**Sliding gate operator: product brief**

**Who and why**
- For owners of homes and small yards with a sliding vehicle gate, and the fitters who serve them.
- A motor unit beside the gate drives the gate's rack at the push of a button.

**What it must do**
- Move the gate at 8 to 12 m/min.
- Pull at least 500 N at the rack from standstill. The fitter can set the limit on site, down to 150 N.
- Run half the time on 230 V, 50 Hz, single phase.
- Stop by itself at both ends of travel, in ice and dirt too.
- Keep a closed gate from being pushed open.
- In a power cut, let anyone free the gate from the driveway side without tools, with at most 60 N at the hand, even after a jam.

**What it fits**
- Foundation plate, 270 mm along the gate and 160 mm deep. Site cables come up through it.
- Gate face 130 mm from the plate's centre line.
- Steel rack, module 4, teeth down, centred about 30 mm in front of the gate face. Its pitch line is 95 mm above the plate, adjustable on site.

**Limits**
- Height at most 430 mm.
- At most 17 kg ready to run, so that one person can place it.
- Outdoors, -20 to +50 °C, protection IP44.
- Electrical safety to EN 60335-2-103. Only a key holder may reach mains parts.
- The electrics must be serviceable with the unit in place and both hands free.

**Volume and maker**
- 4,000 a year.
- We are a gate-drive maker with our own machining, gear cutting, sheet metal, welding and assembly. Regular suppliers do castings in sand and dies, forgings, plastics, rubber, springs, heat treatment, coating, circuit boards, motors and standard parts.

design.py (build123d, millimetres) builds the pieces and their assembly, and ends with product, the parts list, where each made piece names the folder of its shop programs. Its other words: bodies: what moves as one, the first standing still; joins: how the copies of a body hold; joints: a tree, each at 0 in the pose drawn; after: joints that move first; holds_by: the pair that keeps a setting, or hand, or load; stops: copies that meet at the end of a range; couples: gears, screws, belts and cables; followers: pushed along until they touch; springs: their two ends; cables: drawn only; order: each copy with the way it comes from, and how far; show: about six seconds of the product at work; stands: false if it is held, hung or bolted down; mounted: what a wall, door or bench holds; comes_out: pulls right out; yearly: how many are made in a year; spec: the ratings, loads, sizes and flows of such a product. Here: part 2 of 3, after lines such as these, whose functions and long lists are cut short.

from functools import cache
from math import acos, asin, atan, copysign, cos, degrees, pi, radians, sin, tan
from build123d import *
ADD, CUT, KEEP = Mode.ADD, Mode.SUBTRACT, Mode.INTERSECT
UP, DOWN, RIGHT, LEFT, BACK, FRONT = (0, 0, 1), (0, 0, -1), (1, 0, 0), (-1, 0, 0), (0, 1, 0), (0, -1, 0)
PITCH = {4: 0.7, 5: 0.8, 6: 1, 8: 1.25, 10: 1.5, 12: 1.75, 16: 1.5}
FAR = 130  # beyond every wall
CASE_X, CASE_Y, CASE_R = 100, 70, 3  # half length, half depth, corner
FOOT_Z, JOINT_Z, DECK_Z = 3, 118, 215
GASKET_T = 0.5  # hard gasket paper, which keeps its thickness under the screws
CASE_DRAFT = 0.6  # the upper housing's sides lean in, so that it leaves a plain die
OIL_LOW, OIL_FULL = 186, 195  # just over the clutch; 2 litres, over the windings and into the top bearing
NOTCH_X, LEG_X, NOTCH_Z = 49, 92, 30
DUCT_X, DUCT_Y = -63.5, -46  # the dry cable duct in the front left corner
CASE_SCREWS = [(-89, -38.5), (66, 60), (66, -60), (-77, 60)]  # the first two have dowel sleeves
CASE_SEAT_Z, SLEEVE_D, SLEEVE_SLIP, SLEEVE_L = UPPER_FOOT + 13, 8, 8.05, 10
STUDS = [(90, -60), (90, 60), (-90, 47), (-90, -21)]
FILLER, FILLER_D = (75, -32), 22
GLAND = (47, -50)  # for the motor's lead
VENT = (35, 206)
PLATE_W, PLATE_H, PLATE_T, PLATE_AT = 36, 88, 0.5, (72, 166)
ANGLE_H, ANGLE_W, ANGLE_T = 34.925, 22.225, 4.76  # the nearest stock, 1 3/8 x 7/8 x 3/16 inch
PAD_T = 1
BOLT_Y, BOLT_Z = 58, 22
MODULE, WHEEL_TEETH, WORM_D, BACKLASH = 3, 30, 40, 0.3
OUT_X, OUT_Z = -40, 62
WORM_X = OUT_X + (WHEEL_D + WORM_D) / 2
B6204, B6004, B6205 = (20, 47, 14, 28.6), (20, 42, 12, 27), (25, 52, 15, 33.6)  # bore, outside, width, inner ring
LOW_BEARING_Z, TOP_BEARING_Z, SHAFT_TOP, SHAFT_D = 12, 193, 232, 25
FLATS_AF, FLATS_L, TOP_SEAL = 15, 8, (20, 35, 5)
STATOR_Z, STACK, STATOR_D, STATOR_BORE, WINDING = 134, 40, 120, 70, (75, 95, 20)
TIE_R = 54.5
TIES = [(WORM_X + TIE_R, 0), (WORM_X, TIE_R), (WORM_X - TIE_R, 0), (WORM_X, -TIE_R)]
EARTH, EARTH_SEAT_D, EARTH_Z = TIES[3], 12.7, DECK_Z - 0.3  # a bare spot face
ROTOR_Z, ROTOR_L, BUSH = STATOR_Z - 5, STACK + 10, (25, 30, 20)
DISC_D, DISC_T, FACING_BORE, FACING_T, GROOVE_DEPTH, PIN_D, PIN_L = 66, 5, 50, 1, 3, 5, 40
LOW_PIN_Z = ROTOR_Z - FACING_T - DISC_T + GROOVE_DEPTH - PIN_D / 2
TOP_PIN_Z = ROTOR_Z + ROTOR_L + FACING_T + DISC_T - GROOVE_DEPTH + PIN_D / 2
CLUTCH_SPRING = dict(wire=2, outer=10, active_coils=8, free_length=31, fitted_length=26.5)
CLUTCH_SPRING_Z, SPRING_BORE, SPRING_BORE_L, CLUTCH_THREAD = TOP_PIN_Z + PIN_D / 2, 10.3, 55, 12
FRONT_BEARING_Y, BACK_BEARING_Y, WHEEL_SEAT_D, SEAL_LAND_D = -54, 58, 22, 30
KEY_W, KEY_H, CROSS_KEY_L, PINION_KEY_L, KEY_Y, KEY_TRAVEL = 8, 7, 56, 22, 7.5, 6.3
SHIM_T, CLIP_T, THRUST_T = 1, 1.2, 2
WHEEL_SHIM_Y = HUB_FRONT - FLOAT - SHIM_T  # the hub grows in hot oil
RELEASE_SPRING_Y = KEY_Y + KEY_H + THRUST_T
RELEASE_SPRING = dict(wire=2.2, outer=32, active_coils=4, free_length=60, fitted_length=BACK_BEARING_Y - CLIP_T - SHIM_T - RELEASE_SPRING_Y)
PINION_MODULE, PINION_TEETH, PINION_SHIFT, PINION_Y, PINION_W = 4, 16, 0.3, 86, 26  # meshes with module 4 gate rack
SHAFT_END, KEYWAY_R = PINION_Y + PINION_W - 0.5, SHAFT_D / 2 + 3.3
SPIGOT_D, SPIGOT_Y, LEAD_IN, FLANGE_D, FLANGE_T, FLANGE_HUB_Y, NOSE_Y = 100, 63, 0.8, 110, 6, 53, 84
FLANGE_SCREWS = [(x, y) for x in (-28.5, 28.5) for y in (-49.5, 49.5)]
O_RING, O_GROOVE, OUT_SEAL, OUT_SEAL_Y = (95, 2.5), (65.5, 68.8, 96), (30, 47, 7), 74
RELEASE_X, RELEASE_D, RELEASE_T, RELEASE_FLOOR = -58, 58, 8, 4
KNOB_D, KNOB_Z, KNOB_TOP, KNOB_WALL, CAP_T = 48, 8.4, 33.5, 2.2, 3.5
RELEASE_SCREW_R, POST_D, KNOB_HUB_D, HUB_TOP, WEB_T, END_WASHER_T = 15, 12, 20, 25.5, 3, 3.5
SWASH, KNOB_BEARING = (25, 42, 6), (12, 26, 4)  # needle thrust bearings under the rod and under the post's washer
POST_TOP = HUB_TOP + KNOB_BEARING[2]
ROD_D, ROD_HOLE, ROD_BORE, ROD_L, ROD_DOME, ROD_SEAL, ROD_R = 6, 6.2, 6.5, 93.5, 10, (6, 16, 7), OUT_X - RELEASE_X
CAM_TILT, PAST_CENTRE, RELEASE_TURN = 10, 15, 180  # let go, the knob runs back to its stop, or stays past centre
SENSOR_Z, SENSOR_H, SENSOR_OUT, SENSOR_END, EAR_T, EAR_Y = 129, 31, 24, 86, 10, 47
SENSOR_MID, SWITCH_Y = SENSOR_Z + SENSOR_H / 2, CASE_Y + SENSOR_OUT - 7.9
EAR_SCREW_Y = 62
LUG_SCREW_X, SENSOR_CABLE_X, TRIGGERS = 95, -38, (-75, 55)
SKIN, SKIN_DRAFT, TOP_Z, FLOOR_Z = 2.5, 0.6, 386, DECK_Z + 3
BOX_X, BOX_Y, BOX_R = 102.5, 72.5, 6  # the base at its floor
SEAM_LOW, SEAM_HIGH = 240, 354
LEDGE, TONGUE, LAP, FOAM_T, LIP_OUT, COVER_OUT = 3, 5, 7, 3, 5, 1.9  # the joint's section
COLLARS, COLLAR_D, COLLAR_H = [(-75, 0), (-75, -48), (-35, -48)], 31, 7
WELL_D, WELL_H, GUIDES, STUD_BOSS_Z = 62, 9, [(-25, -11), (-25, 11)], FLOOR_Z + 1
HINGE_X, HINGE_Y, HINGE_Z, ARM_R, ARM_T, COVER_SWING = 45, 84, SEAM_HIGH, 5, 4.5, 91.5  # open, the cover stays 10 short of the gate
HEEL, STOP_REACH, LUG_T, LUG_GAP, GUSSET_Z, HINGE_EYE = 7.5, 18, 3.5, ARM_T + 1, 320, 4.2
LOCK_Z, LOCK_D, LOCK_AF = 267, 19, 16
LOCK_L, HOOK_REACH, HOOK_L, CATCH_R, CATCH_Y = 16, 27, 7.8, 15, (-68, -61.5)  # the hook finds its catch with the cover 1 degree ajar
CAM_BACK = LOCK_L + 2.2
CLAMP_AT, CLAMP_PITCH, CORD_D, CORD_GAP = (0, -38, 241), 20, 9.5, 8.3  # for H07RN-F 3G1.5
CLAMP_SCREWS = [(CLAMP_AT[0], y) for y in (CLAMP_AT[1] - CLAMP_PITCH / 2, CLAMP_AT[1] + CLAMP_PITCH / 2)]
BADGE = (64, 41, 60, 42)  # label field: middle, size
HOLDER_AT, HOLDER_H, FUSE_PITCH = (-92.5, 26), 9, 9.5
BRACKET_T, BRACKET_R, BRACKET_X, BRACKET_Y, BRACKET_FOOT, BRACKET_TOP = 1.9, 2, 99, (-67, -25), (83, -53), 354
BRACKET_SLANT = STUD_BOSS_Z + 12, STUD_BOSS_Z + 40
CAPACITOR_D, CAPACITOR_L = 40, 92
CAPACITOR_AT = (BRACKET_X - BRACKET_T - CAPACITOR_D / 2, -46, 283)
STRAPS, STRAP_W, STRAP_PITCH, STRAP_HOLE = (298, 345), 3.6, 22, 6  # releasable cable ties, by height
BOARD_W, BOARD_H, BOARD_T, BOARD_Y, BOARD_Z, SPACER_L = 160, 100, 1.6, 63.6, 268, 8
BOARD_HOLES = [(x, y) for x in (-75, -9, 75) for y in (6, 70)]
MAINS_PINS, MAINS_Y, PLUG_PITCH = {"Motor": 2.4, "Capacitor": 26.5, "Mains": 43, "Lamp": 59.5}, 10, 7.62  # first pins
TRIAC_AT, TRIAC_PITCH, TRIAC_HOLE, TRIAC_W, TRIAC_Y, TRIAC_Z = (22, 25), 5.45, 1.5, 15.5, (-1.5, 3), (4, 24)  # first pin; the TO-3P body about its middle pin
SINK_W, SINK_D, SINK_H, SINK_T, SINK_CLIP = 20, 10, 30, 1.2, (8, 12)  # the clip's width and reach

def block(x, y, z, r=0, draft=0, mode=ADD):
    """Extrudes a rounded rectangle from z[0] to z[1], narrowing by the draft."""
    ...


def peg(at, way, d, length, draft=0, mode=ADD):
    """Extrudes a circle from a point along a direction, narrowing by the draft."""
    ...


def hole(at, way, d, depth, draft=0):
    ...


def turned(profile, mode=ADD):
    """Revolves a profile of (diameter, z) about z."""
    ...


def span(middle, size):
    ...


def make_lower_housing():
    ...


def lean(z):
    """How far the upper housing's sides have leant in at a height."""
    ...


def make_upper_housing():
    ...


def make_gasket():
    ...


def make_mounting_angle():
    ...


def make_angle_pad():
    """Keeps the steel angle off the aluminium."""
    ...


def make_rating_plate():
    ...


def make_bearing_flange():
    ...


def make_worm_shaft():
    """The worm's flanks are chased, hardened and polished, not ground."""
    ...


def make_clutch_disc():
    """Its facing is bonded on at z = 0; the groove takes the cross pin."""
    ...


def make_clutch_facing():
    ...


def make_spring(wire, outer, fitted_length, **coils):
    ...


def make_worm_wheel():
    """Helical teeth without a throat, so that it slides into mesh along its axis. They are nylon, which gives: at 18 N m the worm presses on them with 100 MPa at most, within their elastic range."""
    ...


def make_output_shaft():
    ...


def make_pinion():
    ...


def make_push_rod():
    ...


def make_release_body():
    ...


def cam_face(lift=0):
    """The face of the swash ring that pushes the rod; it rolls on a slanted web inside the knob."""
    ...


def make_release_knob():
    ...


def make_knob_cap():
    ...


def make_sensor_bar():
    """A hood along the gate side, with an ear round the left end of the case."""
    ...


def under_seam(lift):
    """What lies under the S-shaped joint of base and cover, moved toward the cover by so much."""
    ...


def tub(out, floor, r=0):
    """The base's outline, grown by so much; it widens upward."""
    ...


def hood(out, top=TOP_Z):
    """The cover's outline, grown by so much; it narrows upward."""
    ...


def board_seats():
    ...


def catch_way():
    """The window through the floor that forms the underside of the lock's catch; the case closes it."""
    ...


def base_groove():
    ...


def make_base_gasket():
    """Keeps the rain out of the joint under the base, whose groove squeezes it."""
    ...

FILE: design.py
def hinge_lugs():
    """Two gusseted lugs a hinge, and between them the shelf that stops the open cover."""
    shelf, tip, top = HINGE_Z - HEEL, HINGE_Y + STOP_REACH, HINGE_Z + ARM_R
    with BuildPart() as lugs:
        for x in (-HINGE_X, HINGE_X):
            with BuildSketch(Plane((x, BOX_Y, GUSSET_Z), LEFT, BACK)):
                with Locations((0, shelf + 0.12 - GUSSET_Z)):
                    Rectangle(LUG_GAP + LUG_T, 4, align=(Align.CENTER, Align.MAX))
                with Locations(*[(side, 0) for side in span(0, LUG_GAP + LUG_T)]):
                    Rectangle(LUG_T, top - GUSSET_Z, align=(Align.CENTER, Align.MIN))
            extrude(amount=tip - BOX_Y, taper=SKIN_DRAFT)
        with BuildSketch(Plane.YZ):
            Polygon((BOX_Y, GUSSET_Z), (tip, shelf - 4), (tip, shelf + 1), (HINGE_Y + ARM_R - 1, top), (HINGE_Y - ARM_R + 0.2, top),
                    (HINGE_Y - ARM_R, SEAM_HIGH - LEDGE), (BOX_Y, SEAM_HIGH - LEDGE), align=None)
        extrude(amount=FAR, both=True, mode=KEEP)
    return lugs.part

def base_moulding():
    with BuildPart() as rim:  # a ledge, and a tongue that the cover laps
        add(hood(LIP_OUT))
        add(under_seam(0), mode=KEEP)
        add(hood(COVER_OUT))
        add(under_seam(TONGUE), mode=KEEP)
        add(under_seam(-LEDGE), mode=CUT)
    with BuildPart() as base:
        add(tub(0, DECK_Z))
        add(under_seam(-LEDGE), mode=KEEP)
        add([rim.part, hinge_lugs()])
        for x, z in BOARD_HOLES:  # blind bosses behind the wall
            peg((x, BOX_Y - 1, BOARD_Z + z), BACK, 7, 10, 1.5)
        add(tub(-SKIN, FLOOR_Z, 0.5), mode=CUT)
        add([board_seats(), base_groove()], mode=CUT)
        for x, y in COLLARS:
            peg((x, y, FLOOR_Z), UP, COLLAR_D, COLLAR_H, SKIN_DRAFT)
            hole((x, y, FLOOR_Z + COLLAR_H), DOWN, COLLAR_D - 4, COLLAR_H + 3, 1)
        peg((WORM_X, 0, FLOOR_Z), UP, WELL_D, WELL_H, 1)
        hole((WORM_X, 0, FLOOR_Z + WELL_H), DOWN, WELL_D - 4, WELL_H, 1)
        hole((WORM_X, 0, FLOOR_Z), DOWN, 46, 3)
        for x, y in GUIDES:
            block(span(x, 18), span(y, 1.8), (FLOOR_Z, FLOOR_Z + 9), draft=1)
        for x, y in STUDS:
            peg((x, y, FLOOR_Z), UP, 14, STUD_BOSS_Z - FLOOR_Z, 2)
            hole((x, y, STUD_BOSS_Z), DOWN, 5.6, 4, 1)
        hole((*FILLER, FLOOR_Z), DOWN, FILLER_D + 2, 3)
        with BuildSketch(Plane.XY.offset(DECK_Z)):  # window for the earth lug and the gland
            with BuildLine() as line:
                Line((EARTH[0] - 5, EARTH[1] + 0.5), GLAND)
            SlotArc(line.line.edge(), 24)
        extrude(amount=3, mode=CUT)
        for y in span(HOLDER_AT[1], 2 * FUSE_PITCH):
            hole((HOLDER_AT[0], y, FLOOR_Z), DOWN, 3, 3)
        block(span(0, 23.5), (1 - BOX_Y, CATCH_Y[1]), (FLOOR_Z, SEAM_LOW + TONGUE), draft=SKIN_DRAFT)  # the lock's catch
        add(catch_way(), mode=CUT)
        for x in span(0, 10.5):  # leaves three ribs between catch and wall
            block(span(x, 8), (SKIN - BOX_Y - 0.2, CATCH_Y[0] + 0.6), (SEAM_LOW + TONGUE, SEAM_LOW - 7), draft=SKIN_DRAFT, mode=CUT)
        block(span(CLAMP_AT[0], 3), span(CLAMP_AT[1], CLAMP_PITCH), (FLOOR_Z, CLAMP_AT[2] - CORD_GAP), draft=SKIN_DRAFT)  # saddle of the cord clamp
        for x, y in CLAMP_SCREWS:
            peg((x, y, FLOOR_Z), UP, 7.5, CLAMP_AT[2] - FLOOR_Z, SKIN_DRAFT)
            hole((x, y, CLAMP_AT[2]), DOWN, 2.3, 11.5, SKIN_DRAFT)
            hole((x, y, DECK_Z), UP, 3.5, CLAMP_AT[2] - DECK_Z - 13, SKIN_DRAFT)
        rail, rail_z = BRACKET_X - BRACKET_T - 2.7, (FLOOR_Z, CAPACITOR_AT[2] - 6)  # takes the edge of the capacitor's bracket
        block((rail, BOX_X - 0.5), (BRACKET_Y[1] + 0.3, BRACKET_Y[1] + 3), rail_z, draft=SKIN_DRAFT)
        block((rail, BRACKET_X - BRACKET_T), (BRACKET_Y[1] - 4.5, BRACKET_Y[1] + 3), rail_z, draft=SKIN_DRAFT)
    return base.part


def make_base():
    with BuildPart() as base:
        add(base_moulding())
        hole((-FAR, HINGE_Y, HINGE_Z), RIGHT, HINGE_EYE, 2 * FAR)
    return base.part


def crown(inset):
    """The cover's body, with a bevel along the front and round edges."""
    top, front = TOP_Z - inset, -BOX_Y - COVER_OUT + (TOP_Z - SEAM_LOW) * tan(radians(SKIN_DRAFT))
    with BuildPart() as body:
        add(hood(COVER_OUT - inset, top))
        fillet(body.edges().group_by(Axis.Z)[-1], 4 - inset)
        split(bisect_by=Plane((0, front + 8 + inset * 2 ** 0.5, TOP_Z), RIGHT, (0, 1, -1)))
    return body.part


LOCK_AT = Pos(0, -BOX_Y - COVER_OUT + (LOCK_Z - SEAM_LOW) * tan(radians(SKIN_DRAFT)), LOCK_Z) * Rot(90 - SKIN_DRAFT, 0, 0)
UNLOCKED = LOCK_AT * Rot(0, 0, 90)  # as the cover is fitted; a quarter turn clockwise hooks the cam under its catch


def lock_hole():
    """The double-D hole of a 19 mm cam lock."""
    with BuildPart() as punch:
        with BuildSketch(Plane.XZ.offset(BOX_Y - 2)):
            with Locations((0, LOCK_Z)):
                Circle(LOCK_D / 2 + 0.15)
                Rectangle(LOCK_AF + 0.3, 30, mode=KEEP)
        extrude(amount=FAR)
    return punch.part


def pivot_arms():
    """On the cover's back; their heels meet the shelves."""
    with BuildPart() as arms:
        for x in (-HINGE_X, HINGE_X):
            block(span(x, ARM_T), (BOX_Y - 3, HINGE_Y + HEEL - 0.1), (SEAM_HIGH, TOP_Z - 0.5), 1, SKIN_DRAFT)
            block(span(x, ARM_T), span(HINGE_Y, 2 * ARM_R + 0.2), (SEAM_HIGH, HINGE_Z - ARM_R), 1, SKIN_DRAFT)
        split(bisect_by=Plane((0, BOX_Y, TOP_Z - 1.5), RIGHT, (0, -3, -4)))
    return arms.part


def arm_ribs():
    """Carry the arms' load into the cover's top."""
    with BuildPart() as ribs:
        for x in (*span(-HINGE_X, 5), *span(HINGE_X, 5)):
            block(span(x, 2), (-40, BOX_Y - 1), (TOP_Z - 2, TOP_Z - 16.5), draft=SKIN_DRAFT)
        split(bisect_by=Plane((0, -40, TOP_Z - SKIN - 1), RIGHT, (0, 1, 7)))
    return ribs.part


def cover_moulding():
    with BuildPart() as lip:
        add(hood(LIP_OUT))
        add(under_seam(LAP + SKIN), mode=KEEP)
    with BuildPart() as lap:
        add(hood(LIP_OUT - SKIN))
        add(under_seam(LAP), mode=KEEP)
    with BuildPart() as cover:
        add([crown(0), lip.part])
        add(under_seam(0), mode=CUT)
        add(pivot_arms())
        add([crown(SKIN), lap.part], mode=CUT)
        add(arm_ribs())
        block(span(BADGE[0], BADGE[2]), span(BADGE[1], BADGE[3]), (TOP_Z, TOP_Z - 0.4), 1, mode=CUT)
        add(lock_hole(), mode=CUT)
    return cover.part


def make_cover():
    with BuildPart() as cover:
        add(cover_moulding())
        hole((-FAR, HINGE_Y, HINGE_Z), RIGHT, HINGE_EYE, 2 * FAR)
    return cover.part


def make_cover_seal():
    """Foam strip in the cover's shoulder; the base's tongue squeezes it by a third."""
    with BuildPart() as strip:
        add(hood(LIP_OUT - SKIN))
        add(under_seam(LAP), mode=KEEP)
        add([hood(LIP_OUT - SKIN - FOAM_T), under_seam(LAP - FOAM_T)], mode=CUT)
    return strip.part


def make_cable_cover():
    """Stretched over a collar; the thin middle grips a cable."""
    grip = COLLAR_D - 1.2
    with BuildPart() as cap:
        turned([(grip, 0), (36, 0), (35.6, COLLAR_H + 0.5), (32.6, COLLAR_H + 2.5), (14.4, COLLAR_H + 2.5), (14, COLLAR_H + 1), (4.4, COLLAR_H + 1), (4.4, COLLAR_H), (grip - 0.2, COLLAR_H)])
    return cap.part


def make_filler_cap():
    """With a dipstick, whose tip marks the lowest oil level and whose step the highest."""
    plug, low, full = FILLER_D + 0.6, OIL_LOW - FLOOR_Z, OIL_FULL - FLOOR_Z
    with BuildPart() as cap:
        turned([(0, -10), (plug - 4.6, -10), (plug - 4, 2.5), (29.6, 2.5), (30, 6), (35.6, 6), (36, 0), (plug + 0.21, 0), (plug, -10), (plug - 2, -12),
                (3.8, -12), (3.5, full), (2.3, full), (2, low), (0, low)])
    return cap.part

def make_fuse_holder():
    with BuildPart() as holder:
        block(span(0, 8.5), span(0, 2 * FUSE_PITCH + 8.5), (0, HOLDER_H), 3, SKIN_DRAFT)
        for k in (-1, 0, 1):  # each grips one cap of a 5 x 20 fuse
            hole((0, k * FUSE_PITCH, HOLDER_H), DOWN, 5.05, HOLDER_H - 2)
        for y in span(0, 2 * FUSE_PITCH):
            peg((0, y, 0), DOWN, 3.4, 3)
    return holder.part


def make_capacitor_bracket():
    """An upright to which the capacitor is strapped; undone, it leaves the filler clear."""
    t, (tip, narrow) = BRACKET_T, BRACKET_FOOT
    with BuildPart() as bracket:
        with BuildSketch(Plane.XZ.offset(-BRACKET_Y[0])) as side:
            Polygon((tip, STUD_BOSS_Z), (BRACKET_X, STUD_BOSS_Z), (BRACKET_X, BRACKET_TOP), (BRACKET_X - t, BRACKET_TOP), (BRACKET_X - t, STUD_BOSS_Z + t), (tip, STUD_BOSS_Z + t), align=None)
            for inset in (0, t):
                fillet(side.vertices().sort_by_distance((BRACKET_X - inset, STUD_BOSS_Z + inset))[0], BRACKET_R + t - inset)
        extrude(amount=BRACKET_Y[0] - BRACKET_Y[1])
        with BuildSketch(Plane.YZ):
            Polygon((narrow, 0), (0, 0), (0, BRACKET_SLANT[1]), (BRACKET_Y[1], BRACKET_SLANT[1]), (narrow, BRACKET_SLANT[0]), align=None)
        extrude(amount=FAR, mode=CUT)
        hole((*STUDS[0], STUD_BOSS_Z), UP, 5.5, t)
        for y in span(CAPACITOR_AT[1], STRAP_PITCH):
            for z in STRAPS:
                hole((BRACKET_X, y, z), LEFT, STRAP_HOLE, t)
    return bracket.part


def make_control_board():
    with BuildPart() as board:
        block(span(0, BOARD_W), (0, BOARD_H), (0, BOARD_T))
        with Locations(*BOARD_HOLES):
            Hole(1.6)
        with Locations(*[(TRIAC_AT[0] + k * TRIAC_PITCH, TRIAC_AT[1]) for k in range(3)]):
            Hole(TRIAC_HOLE / 2)
    return board.part


# ---------------------------------------------------------------- bought parts

def make_ring(bore, outside, width):
    with BuildPart() as ring:
        turned([(bore, 0), (outside, 0), (outside, width), (bore, width)])
    return ring.part


def make_bearing(bore, outside, width, race):
    rings = []
    for d, gap in ((bore, 0), (outside, 0.03)):
        with BuildPart() as ring:
            turned([(d, 0), (race - 1 + gap, 0), (race - 1 + gap, width / 2 - 2), (race + 2 + gap, width / 2), (race - 1 + gap, width / 2 + 2), (race - 1 + gap, width), (d, width)])
        rings.append(ring.part)
    return rings


def make_thrust_bearing(bore, outside, width):
    """The near washer, and the far one with the needles in their cage."""
    return make_ring(bore, outside, width - 3), Pos(0, 0, width - 3) * make_ring(bore, outside, 3)

def make_end_washer():
    with BuildPart() as washer:
        turned([(5.5, 0), (28, 0), (28, END_WASHER_T), (11.2, END_WASHER_T), (5.5, END_WASHER_T - 2.85)])
    return washer.part


def make_countersunk_screw(d, length):
    with BuildPart() as screw:
        turned([(0, 0), (2.24 * d, 0), (d, -0.62 * d), (d, -length), (0, -length)])
        extrude(*hexagon(0.6 * d, 0, -0.4 * d), mode=CUT)
    return screw.part


def make_lip_seal(bore, outside, width):
    with BuildPart() as seal:
        turned([(bore + 1, 0), (outside + 0.25, 0), (outside + 0.25, width), (outside - 3, width), (outside - 3, 2), (bore + 3, 2), (bore + 3, width - 1), (bore - 0.4, width - 2)])
    return seal.part


def hexagon(flats, z, height):
    with BuildSketch(Plane.XY.offset(z)) as outline:
        RegularPolygon(flats / 2, 6, major_radius=False)
    return outline.sketch, height


def make_screw(d, length, head_d, head_h, socket=0):
    with BuildPart() as screw:
        peg((0, 0, 0), DOWN, d, length)
        if head_h:
            peg((0, 0, 0), UP, head_d, head_h)
        if socket:
            extrude(*hexagon(socket, head_h, -0.55 * d), mode=CUT)
    return screw.part


def make_bolt(d, length, flats, head_h):
    with BuildPart() as bolt:
        peg((0, 0, 0), DOWN, d, length)
        extrude(*hexagon(flats, 0, head_h))
    return bolt.part


def make_nut(d, flats, height):
    with BuildPart() as nut:
        extrude(*hexagon(flats, 0, height))
        Hole(d / 2)
    return nut.part


def make_pin(d, length):
    with BuildPart() as pin:
        peg((0, 0, 0), UP, d, length)
    return pin.part


def make_hinge_pin(grip):
    """A shouldered rivet; its neck is closed over a washer on the shoulder, so that riveting can't nip the hinge."""
    with BuildPart() as pin:
        turned([(0, 2), (7, 2), (7, 0), (4, 0), (4, -grip), (3, -grip), (3, -grip - 2.8), (0, -grip - 2.8)])
    return pin.part


def make_key(length):
    with BuildPart() as key:
        with BuildSketch():
            SlotOverall(length, KEY_W)
        extrude(amount=KEY_H)
    return key.part


def make_circlip(bore, outside, thickness):
    with BuildPart() as clip:
        add(make_ring(bore, outside, thickness))
        block((0, outside), span(0, 4), (0, thickness), mode=CUT)
    return clip.part


def make_o_ring(bore, cord):
    with BuildPart() as ring:
        Torus((bore + cord) / 2, cord / 2)
    return ring.part


def make_stator():
    inside, outside, overhang = WINDING
    with BuildPart() as stator:
        turned([(inside, -overhang), (outside, -overhang), (outside, STACK + overhang), (inside, STACK + overhang)])
        fillet(stator.edges().filter_by(GeomType.CIRCLE), 4)
        add(make_ring(STATOR_BORE, STATOR_D, STACK))
        with PolarLocations(TIE_R, 4):
            Hole(2.75)
    return stator.part


def make_rotor():
    """Its end rings are the clutch's friction faces."""
    with BuildPart() as rotor:
        turned([(BUSH[1], 5), (FACING_BORE, 5), (FACING_BORE, 0), (DISC_D, 0), (DISC_D, 5), (STATOR_BORE - 0.8, 5), (STATOR_BORE - 0.8, ROTOR_L - 5), (DISC_D, ROTOR_L - 5),
                (DISC_D, ROTOR_L), (FACING_BORE, ROTOR_L), (FACING_BORE, ROTOR_L - 5), (BUSH[1], ROTOR_L - 5)])
    return rotor.part


def make_gland():
    with BuildPart() as gland:
        turned([(7, -8), (16, -8), (16, 3.5), (15.2, 3.5), (15.2, 5.5), (21.2, 5.5), (21.2, 19), (15.2, 25), (7, 25)])
        add(make_nut(16, 19, 3.5))
    return gland.part


def make_breather():
    """An elbow with a riser, from which oil runs back; the membrane is in the cap."""
    with BuildPart() as breather:
        peg((0, 0, 0), DOWN, 8, 6)
        block(span(0, 11), span(0, 11), (0, 20))
        peg((0, 0, 14), FRONT, 9, 20)
        peg((0, -18, 14), FRONT, 14, 9)
        hole((0, 0, -6), UP, 4, 20)
        hole((0, 2.6, 14), FRONT, 6, 22.6)
    return breather.part


def make_grommet():
    with BuildPart() as grommet:
        turned([(4.6, -6.5), (10, -6.5), (11.5, -4.6), (9.4, -4.6), (9.4, 0), (12, 0), (12, 2), (4.6, 2)])
    return grommet.part


def make_limit_switch():
    with BuildPart() as switch:
        block(span(0, 50), span(0, 10), (0, -25), 1)
    return switch.part


def make_capacitor():
    with BuildPart() as capacitor:
        peg((0, 0, 0), UP, CAPACITOR_D, CAPACITOR_L)
        fillet(capacitor.edges().filter_by(GeomType.CIRCLE), 2)
    return capacitor.part


def make_triac():
    with BuildPart() as triac:
        block(span(0, TRIAC_W), TRIAC_Y, TRIAC_Z)
        for k in (-1, 0, 1):
            peg((k * TRIAC_PITCH, 0, TRIAC_Z[0]), DOWN, TRIAC_HOLE - 0.1, TRIAC_Z[0] + BOARD_T + 1)
    return triac.part


def make_heat_sink():
    """A channel on the triac's tab, clear of the mains tracks; its own clip holds it."""
    (front, tab), (foot, top) = TRIAC_Y, TRIAC_Z
    with BuildPart() as sink:
        block(span(0, SINK_W), (tab + SINK_T - SINK_D, tab + SINK_T), (foot, foot + SINK_H))
        block(span(0, SINK_W - 2 * SINK_T), (tab - SINK_D, tab), (foot, foot + SINK_H), mode=CUT)
        block(span(0, SINK_CLIP[0]), (front - SINK_T, tab), (top - SINK_CLIP[1], top + SINK_T))
        add(make_triac(), mode=CUT)
    return sink.part


def make_cable_tie():
    """Round the capacitor, and through the bracket's holes."""
    r, back, half = CAPACITOR_D / 2, CAPACITOR_D / 2 + BRACKET_T, (STRAP_PITCH - STRAP_HOLE) / 2 + 0.6
    touch = atan(half / back) + acos(r / (back ** 2 + half ** 2) ** 0.5)
    with BuildPart() as tie:
        with BuildSketch():
            with BuildLine():
                loop = ThreePointArc((r * cos(touch), r * sin(touch)), (-r, 0), (r * cos(touch), -r * sin(touch)))
                Polyline(loop @ 1, (back, -half), (back, half), loop @ 0)
            inside = make_face()
            offset(amount=1)
            add(inside, mode=CUT)
        extrude(amount=STRAP_W / 2, both=True)
        block((-r - 0.5, -r - 5), span(0, 6), span(0, 6), 1)
    return tie.part


def make_earth_lug():
    """Its clamp screw faces up."""
    with BuildPart() as lug:
        block((-15, 6), span(0, 10), (0, 2), 1)
        block((-15, -7), span(0, 10), (0, 12), 1)
        Hole(2.65)
        peg((-11, 0, 12), UP, 3.5, 2)
        peg((-11, 0, 14), UP, 7, 2.5)
        block(span(-11, 8), span(0, 1), (16.5, 15.5), mode=CUT)
    return lug.part


def make_cord_clamp():
    with BuildPart() as bar:
        with BuildSketch():
            SlotOverall(CLAMP_PITCH + 7, 7, rotation=90)
        extrude(amount=3)
        with Locations(*[(0, y) for y in span(0, CLAMP_PITCH)]):
            Hole(1.6)
    return bar.part


def make_lock_barrel():
    with BuildPart() as barrel:
        peg((0, 0, 0), DOWN, LOCK_D, LOCK_L)
        block(span(0, LOCK_AF), span(0, 30), (0, -LOCK_L), mode=KEEP)
        turned([(0, 0), (28, 0), (28, 2), (25, 3.5), (0, 3.5)])
        Hole(6.6)
    return barrel.part


def make_lock_core():
    with BuildPart() as core:
        peg((0, 0, -3.2), DOWN, 13, LOCK_L - 3)
        with BuildSketch(Plane.XY.offset(-3.2)):
            RegularPolygon(4.5, 3, rotation=90)
        extrude(amount=6)
        block(span(0, 7), span(0, 7), (2 - CAM_BACK, 0.1 - CAM_BACK))
        hole((0, 0, 0.1 - CAM_BACK), UP, 4, 8)
    return core.part


def make_lock_cam():
    face = 2 - CAM_BACK
    with BuildPart() as cam:
        with BuildSketch(Plane.YZ):
            Polygon((7, face), (-HOOK_REACH, face), (-HOOK_REACH, face + HOOK_L), (-HOOK_REACH - 2, face + HOOK_L), (-HOOK_REACH - 2, -CAM_BACK), (7, -CAM_BACK), align=None)
        extrude(amount=7, both=True)
        block(span(0, 7.05), span(0, 7.05), (face, -CAM_BACK), mode=CUT)
    return cam.part


def at(point, way=UP):
    """Stands a piece at a point with its z along a direction."""
    return Location(Plane(point, BACK if way[0] else RIGHT, way))


def on_worm(z):
    return at((WORM_X, 0, z))


def on_output(y):
    return at((OUT_X, y, OUT_Z), BACK)


def on_release(z):
    return at((RELEASE_X, -CASE_Y - z, OUT_Z), FRONT)


def on_wall(x, z, side):
    return at((x, side * (CASE_Y - lean(z)), z), (0, side, tan(radians(CASE_DRAFT))))


def on_hinge(side, out):
    return at((side * (HINGE_X + out), HINGE_Y, HINGE_Z), (side, 0, 0))


if __name__ == "__main__":
    inner6204, outer6204 = make_bearing(*B6204)
    inner6004, outer6004 = make_bearing(*B6004)
    inner6205, outer6205 = make_bearing(*B6205)
    (swash_ring, swash_race), (knob_race, post_race) = make_thrust_bearing(*SWASH), make_thrust_bearing(*KNOB_BEARING)
    angle, pad, disc, cable_cover = make_mounting_angle(), make_angle_pad(), make_clutch_disc(), make_cable_cover()
    outside, lug = CASE_X + PAD_T + ANGLE_T, LUG_GAP / 2 + LUG_T - 0.07
    triac_place = at((TRIAC_AT[0] + TRIAC_PITCH, BOARD_Y - BOARD_T, BOARD_Z + TRIAC_AT[1]), FRONT)
    rotor_ends = at((WORM_X, 0, ROTOR_Z), DOWN), on_worm(ROTOR_Z + ROTOR_L)
    assembly = Compound(children=[
        Location() * make_lower_housing(),  # Lower housing-1
        Location() * make_upper_housing(),  # Upper housing-1
        Pos(0, 0, JOINT_Z - GASKET_T / 2) * make_gasket(),  # Gasket-1
        *[Pos(x, y, JOINT_Z - SLEEVE_L / 2) * make_ring(6.4, SLEEVE_D + 0.02, SLEEVE_L) for x, y in CASE_SCREWS[:2]],  # Dowel sleeve
        *[Pos(x, y, CASE_SEAT_Z) * make_screw(6, 25, 10, 6, 5) for x, y in CASE_SCREWS],  # Case screw
        *[Rot(0, 0, turn) * Pos(CASE_X + PAD_T, 0, 0) * angle for turn in (180, 0)],  # Mounting angle
        *[Rot(0, 0, turn) * at((CASE_X, 0, 0), RIGHT) * pad for turn in (180, 0)],  # Angle pad
        *[at((x * outside, y, BOLT_Z), (x, 0, 0)) * make_ring(8.4, 16, 1.6) for x in (-1, 1) for y in (-BOLT_Y, BOLT_Y)],  # Angle washer
        *[at((x * (outside + 1.6), y, BOLT_Z), (x, 0, 0)) * make_bolt(8, 20, 13, 5.3) for x in (-1, 1) for y in (-BOLT_Y, BOLT_Y)],  # Angle bolt
        on_wall(*PLATE_AT, -1) * make_rating_plate(),  # Rating plate-1
        on_wall(*VENT, 1) * make_breather(),  # Breather-1
        on_worm(0) * make_worm_shaft(),  # Worm shaft-1
        *[on_worm(z) * inner6204 for z in (LOW_BEARING_Z, TOP_BEARING_Z)],  # Worm bearing inner
        *[on_worm(z) * outer6204 for z in (LOW_BEARING_Z, TOP_BEARING_Z)],  # Worm bearing outer
        at((WORM_X, 0, DECK_Z), DOWN) * make_lip_seal(*TOP_SEAL),  # Top seal-1
        on_worm(STATOR_Z) * make_stator(),  # Stator-1
        *[at((x, y, STATOR_Z), DOWN) * make_screw(5, 50, 8.5, 5, 4) for x, y in TIES],  # Tie screw
        on_worm(ROTOR_Z) * make_rotor(),  # Rotor-1
        *[on_worm(STATOR_Z + k * BUSH[2]) * make_ring(BUSH[0], BUSH[1] + 0.045, BUSH[2]) for k in (0, 1)],  # Rotor bush
        *[end * make_clutch_facing() for end in rotor_ends],  # Clutch facing
        *[end * Pos(0, 0, FACING_T) * disc for end in rotor_ends],  # Clutch disc
        *[at((WORM_X, -PIN_L / 2, z), BACK) * make_pin(PIN_D, PIN_L) for z in (LOW_PIN_Z, TOP_PIN_Z)],  # Clutch pin
        on_worm(CLUTCH_SPRING_Z) * make_spring(**CLUTCH_SPRING),  # Clutch spring-1
        on_worm(CLUTCH_SPRING_Z + CLUTCH_SPRING["fitted_length"] + 16) * make_screw(CLUTCH_THREAD, 16, 0, 0, 6),  # Clutch screw-1
        on_output(0) * make_output_shaft(),  # Output shaft-1
        on_output(0) * make_worm_wheel(),  # Worm wheel-1
        on_output(FRONT_BEARING_Y) * inner6004,  # Front bearing inner-1
        on_output(FRONT_BEARING_Y) * outer6004,  # Front bearing outer-1
        on_output(BACK_BEARING_Y) * inner6205,  # Back bearing inner-1
        on_output(BACK_BEARING_Y) * outer6205,  # Back bearing outer-1
        on_output(WHEEL_SHIM_Y) * make_ring(22.1, 32, SHIM_T),  # Wheel shim-1
        on_output(WHEEL_SHIM_Y - CLIP_T) * make_circlip(21, 27, CLIP_T),  # Wheel circlip-1
        on_output(KEY_Y) * make_key(CROSS_KEY_L),  # Cross key-1
        on_output(KEY_Y + KEY_H) * make_ring(25.2, 35, THRUST_T),  # Thrust washer-1
        on_output(RELEASE_SPRING_Y) * make_spring(**RELEASE_SPRING),  # Release spring-1
        on_output(BACK_BEARING_Y - CLIP_T - SHIM_T) * make_ring(25.2, 35, SHIM_T),  # Spring shim-1
        on_output(BACK_BEARING_Y - CLIP_T) * make_circlip(23.9, 30, CLIP_T),  # Shaft circlip-1
        on_output(BACK_BEARING_Y - 2) * make_circlip(46, 55, 2),  # Bore circlip-1
        on_output(0) * make_bearing_flange(),  # Bearing flange-1
        on_output(sum(O_GROOVE[:2]) / 2) * make_o_ring(*O_RING),  # Flange ring-1
        at((OUT_X, OUT_SEAL_Y + OUT_SEAL[2], OUT_Z), FRONT) * make_lip_seal(*OUT_SEAL),  # Output seal-1
        *[on_output(CASE_Y + FLANGE_T) * Pos(x, y) * make_screw(5, 16, 8.5, 5, 4) for x, y in FLANGE_SCREWS],  # Flange screw
        on_output(PINION_Y) * make_pinion(),  # Pinion-1
        at((OUT_X + SHAFT_D / 2 - 4, (PINION_Y + SHAFT_END) / 2, OUT_Z), RIGHT) * make_key(PINION_KEY_L),  # Pinion key-1
        on_output(PINION_Y + PINION_W) * make_ring(13, 35, 5),  # Pinion washer-1
        on_output(PINION_Y + PINION_W + 5) * make_bolt(12, 20, 18, 7.5),  # Pinion bolt-1
        at((OUT_X, KEY_Y, OUT_Z), FRONT) * make_push_rod(),  # Push rod-1
        on_output(-CASE_Y) * make_lip_seal(*ROD_SEAL),  # Rod seal-1
        on_release(0) * make_release_body(),  # Release body-1
        *[on_release(RELEASE_FLOOR) * Pos(0, y) * make_screw(5, 12, 8.5, 5, 4) for y in (-RELEASE_SCREW_R, RELEASE_SCREW_R)],  # Release screw
        on_release(0) * make_release_knob(),  # Release knob-1
        on_release(0) * Location(cam_face()) * swash_ring,  # Swash ring-1
        on_release(0) * Location(cam_face()) * swash_race,  # Swash race-1
        on_release(HUB_TOP) * knob_race,  # Knob race-1
        on_release(HUB_TOP) * post_race,  # Post race-1
        on_release(POST_TOP) * make_end_washer(),  # Knob washer-1
        on_release(POST_TOP + END_WASHER_T) * make_countersunk_screw(5, 12),  # Knob screw-1
        on_release(KNOB_TOP) * make_knob_cap(),  # Knob cap-1
        Location() * make_sensor_bar(),  # Sensor bar-1
        *[Pos(x, SWITCH_Y, SENSOR_Z + SENSOR_H - SKIN) * make_limit_switch() for x in TRIGGERS],  # Limit switch
        at((-CASE_X - SKIN - 0.2, EAR_SCREW_Y, SENSOR_MID), LEFT) * make_screw(4, 10, 7, 4, 3),  # Sensor screw-1

        at((LUG_SCREW_X, CASE_Y + SKIN - 0.13, SENSOR_MID), BACK) * make_screw(4, 10, 7, 4, 3),  # Sensor screw-2
        on_wall(SENSOR_CABLE_X, SENSOR_MID, 1) * make_grommet(),  # Grommet-1
        Pos(*GLAND, DECK_Z - 0.15) * make_ring(16, 20, 1.5),  # Gland washer-1
        Pos(*GLAND, DECK_Z + 1.2) * make_gland(),  # Gland-1
        Pos(*EARTH, EARTH_Z) * make_ring(5.3, 10, 0.6),  # Earth washer-1
        Pos(*EARTH, EARTH_Z + 0.6) * make_earth_lug(),  # Earth lug-1
        Pos(*EARTH, EARTH_Z + 2.6) * make_screw(5, 12, 8.5, 5, 4),  # Earth screw-1
        Pos(0, 0, DECK_Z) * make_base_gasket(),  # Base gasket-1
        Location() * make_base(),  # Base-1
        *[Pos(x, y, DECK_Z + 13) * make_screw(5, 25, 0, 0) for x, y in STUDS],  # Stud
        *[Pos(x, y, STUD_BOSS_Z) * make_ring(5.3, 10, 1) for x, y in STUDS[1:]],  # Stud washer
        *[Pos(x, y, STUD_BOSS_Z + t) * make_nut(5, 8, 6.2) for (x, y), t in zip(STUDS, (BRACKET_T, 1, 1, 1))],  # Stud nut
        *[Pos(x, y, FLOOR_Z) * cable_cover for x, y in COLLARS],  # Cable cover
        Pos(*FILLER, FLOOR_Z) * make_filler_cap(),  # Filler cap-1
        Pos(*HOLDER_AT, FLOOR_Z) * make_fuse_holder(),  # Fuse holder-1
        *[Pos(HOLDER_AT[0], HOLDER_AT[1] + k * FUSE_PITCH, FLOOR_Z + 2) * make_pin(5.2, 20) for k in (-1, 0, 1)],  # Spare fuse
        Location() * make_capacitor_bracket(),  # Capacitor bracket-1
        Pos(CAPACITOR_AT) * make_capacitor(),  # Capacitor-1
        *[Pos(*CAPACITOR_AT[:2], z) * make_cable_tie() for z in STRAPS],  # Cable tie
        Pos(CLAMP_AT) * make_cord_clamp(),  # Cord clamp-1
        *[Pos(x, y, CLAMP_AT[2] + 3) * make_screw(2.9, 13, 5.5, 2.4) for x, y in CLAMP_SCREWS],  # Clamp screw
        at((0, BOARD_Y, BOARD_Z), FRONT) * make_control_board(),  # Control board-1
        triac_place * make_triac(),  # Triac-1
        triac_place * make_heat_sink(),  # Heat sink-1
        *[at((x, BOARD_Y, BOARD_Z + z), BACK) * make_ring(3.2, 6, SPACER_L) for x, z in BOARD_HOLES],  # Board spacer

        *[at((x, BOARD_Y - BOARD_T, BOARD_Z + z), FRONT) * make_screw(2.9, 16, 5.5, 2.4) for x, z in BOARD_HOLES],  # Board screw
        Location() * make_cover(),  # Cover-1
        Location() * make_cover_seal(),  # Cover seal-1
        *[on_hinge(side, out) * make_ring(4.3, 9, 0.8) for side in (-1, 1) for out in span(-0.4, ARM_T + 0.5)],  # Friction washer
        *[on_hinge(side, lug) * make_hinge_pin(2 * lug) for side in (-1, 1)],  # Hinge pin
        *[on_hinge(side, -lug) * Rot(180, 0, 0) * make_ring(2.98, 8, 1) for side in (-1, 1)],  # Rivet washer
        LOCK_AT * make_lock_barrel(),  # Lock barrel-1
        UNLOCKED * make_lock_core(),  # Lock core-1
        LOCK_AT * Pos(0, 0, -SKIN - 3) * make_nut(LOCK_D, 22, 3),  # Lock nut-1
        UNLOCKED * make_lock_cam(),  # Lock cam-1
        LOCK_AT * at((0, 0, -CAM_BACK), DOWN) * make_screw(4, 6, 8, 3.1),  # Lock screw-1
    ])


def made(folder, material, finish):
    return {"folder": folder, "material": material, "finish": finish}


def bought(name, material, finish, **more):
    return {"bought": name, "material": material, "finish": finish, **more}


def thread(male, d, pitch, start, end):
    return [{"male": male, "d": d, "pitch": pitch, "from": [0, 0, start], "to": [0, 0, end]}]


def copies(name, count):
    return [f"{name}-{k + 1}" for k in range(count)]


def put(names, way=None, travel=40, **more):
    return {"put": [names] if isinstance(names, str) else names, **({"from": way, "travel": travel} if way else {}), **more}


def cable(d, colour, *way):
    return {"d": d, "finish": f"{colour} plastic", "through": [["case", list(point), list(direction)] for point, direction in way]}


def terminal(plug, pin, below=0):
    return (MAINS_PINS[plug] + pin * PLUG_PITCH, BOARD_Y - 8, BOARD_Z + MAINS_Y - 3 - below), UP


def through_floor(k, *more):
    return ((*COLLARS[k], DECK_Z - 10), UP), ((*COLLARS[k], DECK_Z + 13), UP), *more


def up_the_duct(x):
    return ((x, DUCT_Y - 10, NOTCH_Z - 4), UP), ((x, DUCT_Y - 10, JOINT_Z + 8), UP)


CORD_IN, MAINS_END = (((x, CLAMP_AT[1], CLAMP_AT[2] - CORD_GAP / 2), RIGHT) for x in span(CLAMP_AT[0], 18))
PAST_WELL, SENSOR_FORK = ((66, 0, DECK_Z + 40), BACK), (SENSOR_CABLE_X, SWITCH_Y - 2, SENSOR_MID)
LOCK = "quarter-turn cam lock 19 mm, IP65 with its seals, triangular key, with detents"
SWASH_BEARING, POST_BEARING = ("needle thrust bearing {} x {} x {}, with its washers, greased".format(*sizes) for sizes in (SWASH, KNOB_BEARING))
SWASH_AT = Plane(on_release(0) * Location(cam_face()))
LOCK_AXIS = list(Plane(LOCK_AT).z_dir)
LOCK_BACK = [-v for v in LOCK_AXIS]
MOTOR_AXIS, OUTPUT_AXIS = {"at": [WORM_X, 0, STATOR_Z], "axis": UP}, {"at": [OUT_X, 0, OUT_Z], "axis": BACK}

product = {
    "name": "Sliding gate operator",
    "yearly": 4000,
    "pieces": {
        "Lower housing": made("lower_housing", "aluminium A380", "#45474a paint"),
        "Upper housing": made("upper_housing", "aluminium A380", "#45474a paint"),
        "Bearing flange": made("bearing_flange", "aluminium A380", "light grey paint"),
        "Gasket": made("gasket", "card", "black plastic"),  # oil-proof, NBR-bound gasket paper
        "Mounting angle": made("mounting_angle", "mild steel S235", "zinc steel"),
        "Angle pad": made("angle_pad", "PET", "grey plastic"),
        "Rating plate": made("rating_plate", "PET", "white plastic"),
        "Worm shaft": made("worm_shaft", "case-hardening steel 16MnCr5", "steel"),
        "Clutch disc": made("clutch_disc", "sintered steel", "steel"),
        "Clutch facing": made("clutch_facing", "cork", "cork"),
        "Clutch spring": made("clutch_spring", "spring steel", "steel"),
        "Worm wheel": made("worm_wheel", "PA6", "#e6dfc8 plastic"),  # the cast, heat-stabilised grade
        "Output shaft": made("output_shaft", "alloy steel 42CrMo4", "steel"),
        "Release spring": made("release_spring", "spring steel", "steel"),
        "Pinion": made("pinion", "steel C45", "zinc steel"),
        "Push rod": made("push_rod", "stainless steel 303", "stainless steel"),
        "Release body": made("release_body", "aluminium A380", "light grey paint"),
        "Release knob": made("release_knob", "PA6-GF30", "#808285 plastic"),
        "Knob cap": made("knob_cap", "TPE", "light grey plastic"),
        "Sensor bar": made("sensor_bar", "ASA", "light grey plastic"),
        "Base": made("base", "PA6-GF30 V0", "#a4a6a8 plastic"),
        "Base gasket": made("base_gasket", "foam", "black rubber"),  # self-adhesive, closed-cell EPDM
        "Cover": made("cover", "PC-ABS V0", "#a4a6a8 plastic"),  # the UV-stabilised grade
        "Cable cover": made("cable_cover", "rubber EPDM", "light grey plastic"),
        "Filler cap": made("filler_cap", "TPU", "light grey plastic"),
        "Fuse holder": made("fuse_holder", "TPE", "light grey plastic"),
        "Capacitor bracket": made("capacitor_bracket", "galvanised steel DX51D", "zinc steel"),
        "Control board": made("control_board", "FR4", "green"),  # runs only while it reads the safety edges' 8.2 kilohm end resistor
        "Stator": bought("motor stator 230 V 650 W, 4 poles, single phase, for oil bath, with thermal cut-out", "steel", "copper", grams=2900),
        "Rotor": bought("cage rotor 69 x 40, with faced end rings", "steel", "aluminium", grams=1000),
        "Rotor bush": bought("sintered bush 25 x 30 x 20", "sintered bronze", "bronze"),
        "Worm bearing inner": {"bought": "BEARING 6204"}, "Worm bearing outer": {"bought": "BEARING 6204"},
        "Front bearing inner": {"bought": "BEARING 6004"}, "Front bearing outer": {"bought": "BEARING 6004"},
        "Back bearing inner": {"bought": "BEARING 6205"}, "Back bearing outer": {"bought": "BEARING 6205"},
        "Top seal": bought("radial shaft seal 20 x 35 x 5", "rubber NBR", "black rubber"),
        "Output seal": bought("radial shaft seal 30 x 47 x 7", "rubber NBR", "black rubber"),
        "Rod seal": bought("radial shaft seal 6 x 16 x 7", "rubber NBR", "black rubber"),
        "Flange ring": {"bought": "ORING 95x2.5", "material": "rubber NBR"},
        "Wheel shim": bought("shim washer DIN 988 22 x 32 x 1", "steel", "steel"),
        "Spring shim": bought("shim washer DIN 988 25 x 35 x 1", "steel", "steel"),
        "Thrust washer": bought("support washer DIN 988 25 x 35 x 2", "steel", "steel"),
        "Wheel circlip": bought("circlip DIN 471 22 x 1.2", "spring steel", "blackened steel", flexible=True),
        "Shaft circlip": bought("circlip DIN 471 25 x 1.2", "spring steel", "blackened steel", flexible=True),
        "Bore circlip": bought("circlip DIN 472 52 x 2", "spring steel", "blackened steel", flexible=True),
        "Cross key": bought("parallel key DIN 6885 A 8 x 7 x 56", "steel C45", "steel"),
        "Pinion key": bought("parallel key DIN 6885 A 8 x 7 x 22", "steel C45", "steel"),
        "Dowel sleeve": bought("dowel sleeve 8 x 6.4 x 10", "steel", "steel"),
        "Pinion washer": bought("hardened washer DIN 6340 M12", "steel", "zinc steel"),
        "Knob washer": bought("countersunk shaft end washer GN 184, 28 x 3.5, for M5", "steel", "zinc steel"),
        "Swash ring": bought(SWASH_BEARING, "bearing steel 100Cr6", "steel"), "Swash race": bought(SWASH_BEARING, "bearing steel 100Cr6", "steel"),
        "Knob race": bought(POST_BEARING, "bearing steel 100Cr6", "steel"), "Post race": bought(POST_BEARING, "bearing steel 100Cr6", "steel"),
        "Clutch pin": {"bought": "ISO2338 5x40"},
        "Clutch screw": bought("self-locking set screw M12 x 16, with an all-round locking and sealing coat DIN 267-28", "steel", "blackened steel", threads=thread(True, CLUTCH_THREAD, PITCH[CLUTCH_THREAD], 0, -16)),
        "Hinge pin": bought("shouldered semi-tubular rivet 4 x 12.4, with a 3 mm neck", "steel", "zinc steel"),
        "Rivet washer": bought("rivet washer 3 x 8 x 1", "steel", "zinc steel"),
        "Friction washer": bought("wave spring 4.3 x 9, 1.5 high when free, 75 N/mm", "stainless spring steel 301", "stainless steel", flexible=True),
        # Studs and screws in metal that have no locking nut or washer go in with thread locker; those outdoors are zinc-flake coated
        "Case screw": {"bought": "ISO4762 M6x25"}, "Tie screw": {"bought": "ISO4762 M5x50"}, "Flange screw": {"bought": "ISO4762 M5x16"},
        "Release screw": {"bought": "ISO4762 M5x12"}, "Knob screw": {"bought": "ISO10642 M5x12"}, "Earth screw": {"bought": "ISO4762 M5x12"},
        "Sensor screw": {"bought": "ISO4762 M4x10"}, "Lock screw": {"bought": "ISO7045 M4x6"}, "Board screw": {"bought": "TAPPING 2.9x16"},
        "Angle bolt": {"bought": "ISO4017 M8x20"}, "Angle washer": {"bought": "ISO7089 M8"}, "Pinion bolt": {"bought": "ISO4017 M12x20"},
        "Breather": bought("breather M8 x 1 on an elbow, with an oil-repellent membrane, IP67, and a sealing coat on the thread", "PA6-GF30", "black plastic", threads=thread(True, 8, 1, 0, -6)),
        "Stud": {"bought": "ROD M5x25"}, "Stud washer": {"bought": "ISO7089 M5"}, "Stud nut": {"bought": "ISO7040 M5"},
        "Clamp screw": {"bought": "TAPPING 2.9x13"}, "Gland": {"bought": "GLAND M16"},
        "Gland washer": bought("sealing washer 16 x 20 x 1.5", "rubber NBR", "black rubber"),
        "Grommet": bought("grommet for a 9 mm hole and a 5 mm cable", "rubber EPDM", "black rubber"),
        "Limit switch": bought("inductive proximity switch 24 V, 10 mm range, IP67, 50 x 25 x 10", "PBT-GF30", "black plastic", grams=30),
        "Capacitor": bought("motor run capacitor 35 uF 450 V, 40 x 92, with leads", "PP", "white plastic", grams=130),  # its leads point down
        "Triac": bought("triac BTA26-600BW, insulated TO-3P", "PBT-GF30", "black plastic", grams=4.5),
        "Heat sink": bought("heat sink with spring clip for TO-3P, 20 x 10 x 30, 20 K/W", "aluminium 5052-H32", "black paint"),
        "Earth lug": bought("earth terminal lug 6 mm2, for M5", "brass", "brass"),
        "Earth washer": bought("toothed lock washer DIN 6798 A M5", "spring steel", "zinc steel"),
        "Cable tie": bought("releasable cable tie 3.6 x 200", "PA6", "white plastic", flexible=True),
        "Cord clamp": bought("cord clamp bar, 20 mm centres", "PA6", "white plastic"),
        "Cover seal": bought("self-adhesive EPDM foam gasket strip 3 x 3", "foam", "black rubber"),
        "Spare fuse": bought("spare fuse 5 x 20", "glass", "clear", grams=1),
        "Board spacer": bought("spacer 3.2 x 6 x 8", "PA6", "white plastic"),
        "Lock barrel": bought(LOCK, "zinc", "chrome", threads=thread(True, LOCK_D, 1, 0, -LOCK_L)),
        "Lock core": bought(LOCK, "zinc", "chrome", threads=thread(False, 4, 0.7, 0.1 - CAM_BACK, 8.1 - CAM_BACK)),
        "Lock nut": bought("lock nut M19 x 1", "steel", "zinc steel", threads=thread(False, LOCK_D, 1, 0, 3)),
        "Lock cam": bought("hooked cam for a quarter-turn lock", "steel", "zinc steel"),
    },
    "bodies": {  # the 2 litres of oil, which stand at OIL_FULL, aren't modelled
        "case": ["Lower housing-1"],
        "worm": ["Worm shaft-1", *copies("Worm bearing inner", 2), *copies("Clutch disc", 2), *copies("Clutch facing", 2), *copies("Clutch pin", 2), "Clutch spring-1"],
        "rotor": ["Rotor-1", *copies("Rotor bush", 2)],
        "clutch screw": ["Clutch screw-1"],
        "wheel": ["Worm wheel-1"],
        "output": ["Output shaft-1", "Front bearing inner-1", "Back bearing inner-1", "Wheel shim-1", "Wheel circlip-1", "Spring shim-1", "Shaft circlip-1",
                   "Release spring-1", "Pinion-1", "Pinion key-1", "Pinion washer-1", "Pinion bolt-1"],
        "key": ["Cross key-1", "Thrust washer-1"],
        "rod": ["Push rod-1"],
        "knob": ["Release knob-1", "Knob cap-1", "Swash race-1", "Knob race-1"],
        "swash": ["Swash ring-1"],
        "cover": ["Cover-1", "Cover seal-1", "Lock barrel-1", "Lock nut-1"],
        "lock": ["Lock core-1", "Lock cam-1", "Lock screw-1"],
    },
    "joins": [
        *[[ring, "Worm shaft-1", "press"] for ring in copies("Worm bearing inner", 2)],
        *[[bush, "Rotor-1", "press"] for bush in copies("Rotor bush", 2)],
        *[[f"Clutch facing-{k}", f"Clutch disc-{k}", "glue"] for k in (1, 2)],
        *[[sleeve, "Lower housing-1", "press"] for sleeve in copies("Dowel sleeve", 2)],
        *[[cap, "Base-1", "press"] for cap in copies("Cable cover", 3)],
        *[[fuse, "Fuse holder-1", "press"] for fuse in copies("Spare fuse", 3)],
        *[[switch, "Sensor bar-1", "glue"] for switch in copies("Limit switch", 2)],
        *[[f"Rivet washer-{k}", f"Hinge pin-{k}", "press"] for k in (1, 2)],  # and the neck is rolled over it
        *[[tie, held, "tie"] for tie in copies("Cable tie", 2) for held in ("Capacitor-1", "Capacitor bracket-1")],
        ["Swash race-1", "Release knob-1", "glue"], ["Front bearing inner-1", "Output shaft-1", "press"], ["Back bearing inner-1", "Output shaft-1", "press"],
        ["Top seal-1", "Upper housing-1", "press"], ["Output seal-1", "Bearing flange-1", "press"], ["Rod seal-1", "Lower housing-1", "press"],
        ["Grommet-1", "Upper housing-1", "press"], ["Filler cap-1", "Upper housing-1", "press"], ["Fuse holder-1", "Base-1", "press"],
        ["Flange ring-1", "Bearing flange-1", "press"], ["Knob cap-1", "Release knob-1", "press"], ["Rating plate-1", "Upper housing-1", "glue"], ["Cover seal-1", "Cover-1", "glue"],
        ["Base gasket-1", "Upper housing-1", "glue"], ["Triac-1", "Control board-1", "solder"], ["Heat sink-1", "Triac-1", "clamp"],
    ],
    "joints": [
        {"name": "motor", "type": "hinge", "on": "case", "moves": "worm", **MOTOR_AXIS},
        {"name": "clutch slip", "type": "hinge", "on": "worm", "moves": "rotor", **MOTOR_AXIS, "holds_by": ["Clutch facing-2", "Rotor-1"]},
        {"name": "clutch setting", "type": "screw", "on": "worm", "moves": "clutch screw", **MOTOR_AXIS, "pitch": PITCH[CLUTCH_THREAD], "range": [-480, 3840], "comes_out": True},  # it jams in the tap's lead, 1.5 pitches long, which limits the gate's push and the spring's stress; it comes out to change the spring
        {"name": "drive", "type": "hinge", "on": "case", "moves": "wheel", **OUTPUT_AXIS},
        {"name": "freewheel", "type": "hinge", "on": "wheel", "moves": "output", **OUTPUT_AXIS, "after": {"release": RELEASE_TURN}},
        {"name": "release", "type": "hinge", "on": "case", "moves": "knob", "at": [RELEASE_X, -CASE_Y, OUT_Z], "axis": FRONT, "range": [0, RELEASE_TURN]},
        {"name": "swash", "type": "hinge", "on": "knob", "moves": "swash", "at": list(SWASH_AT.origin), "axis": list(SWASH_AT.z_dir)},
        {"name": "rod", "type": "slide", "on": "case", "moves": "rod", **OUTPUT_AXIS, "range": [0, KEY_TRAVEL]},
        {"name": "key", "type": "slide", "on": "output", "moves": "key", **OUTPUT_AXIS, "range": [0, KEY_TRAVEL]},
        # The cover opens only with the lock at 0; detents inside the lock keep both its places
        {"name": "cover", "type": "hinge", "on": "case", "moves": "cover", "at": [0, HINGE_Y, HINGE_Z], "axis": LEFT, "range": [0, COVER_SWING], "holds_by": ["Friction washer-1", "Cover-1"]},
        {"name": "lock", "type": "hinge", "on": "cover", "moves": "lock", "at": list(LOCK_AT.position), "axis": LOCK_AXIS, "range": [-90, 0], "holds_by": ["Lock core-1", "Lock barrel-1"]},
    ],
    "stops": [
        {"joint": "release", "at": 0, "between": ["Release knob-1", "Release body-1"]},
        {"joint": "release", "at": RELEASE_TURN, "between": ["Release knob-1", "Release body-1"]},
        {"joint": "cover", "at": 0, "between": ["Cover-1", "Base-1"]},
        {"joint": "cover", "at": COVER_SWING, "between": ["Cover-1", "Base-1"]},
    ],
    "couples": [{"follows": "drive", "drive": "motor", "ratio": 1 / WHEEL_TEETH, "between": ["Worm wheel-1", "Worm shaft-1"]}],
    "followers": [
        {"joint": "rod", "between": ["Push rod-1", "Swash ring-1"], "toward": -1},
        {"joint": "key", "between": ["Cross key-1", "Push rod-1"], "toward": -1},
    ],
    "springs": [
        {"copy": "Clutch spring-1", "from": ["worm", [WORM_X, 0, CLUTCH_SPRING_Z]], "to": ["clutch screw", [WORM_X, 0, CLUTCH_SPRING_Z + CLUTCH_SPRING["fitted_length"]]]},
        {"copy": "Release spring-1", "from": ["key", [OUT_X, RELEASE_SPRING_Y, OUT_Z]], "to": ["output", [OUT_X, RELEASE_SPRING_Y + RELEASE_SPRING["fitted_length"], OUT_Z]]},
    ],
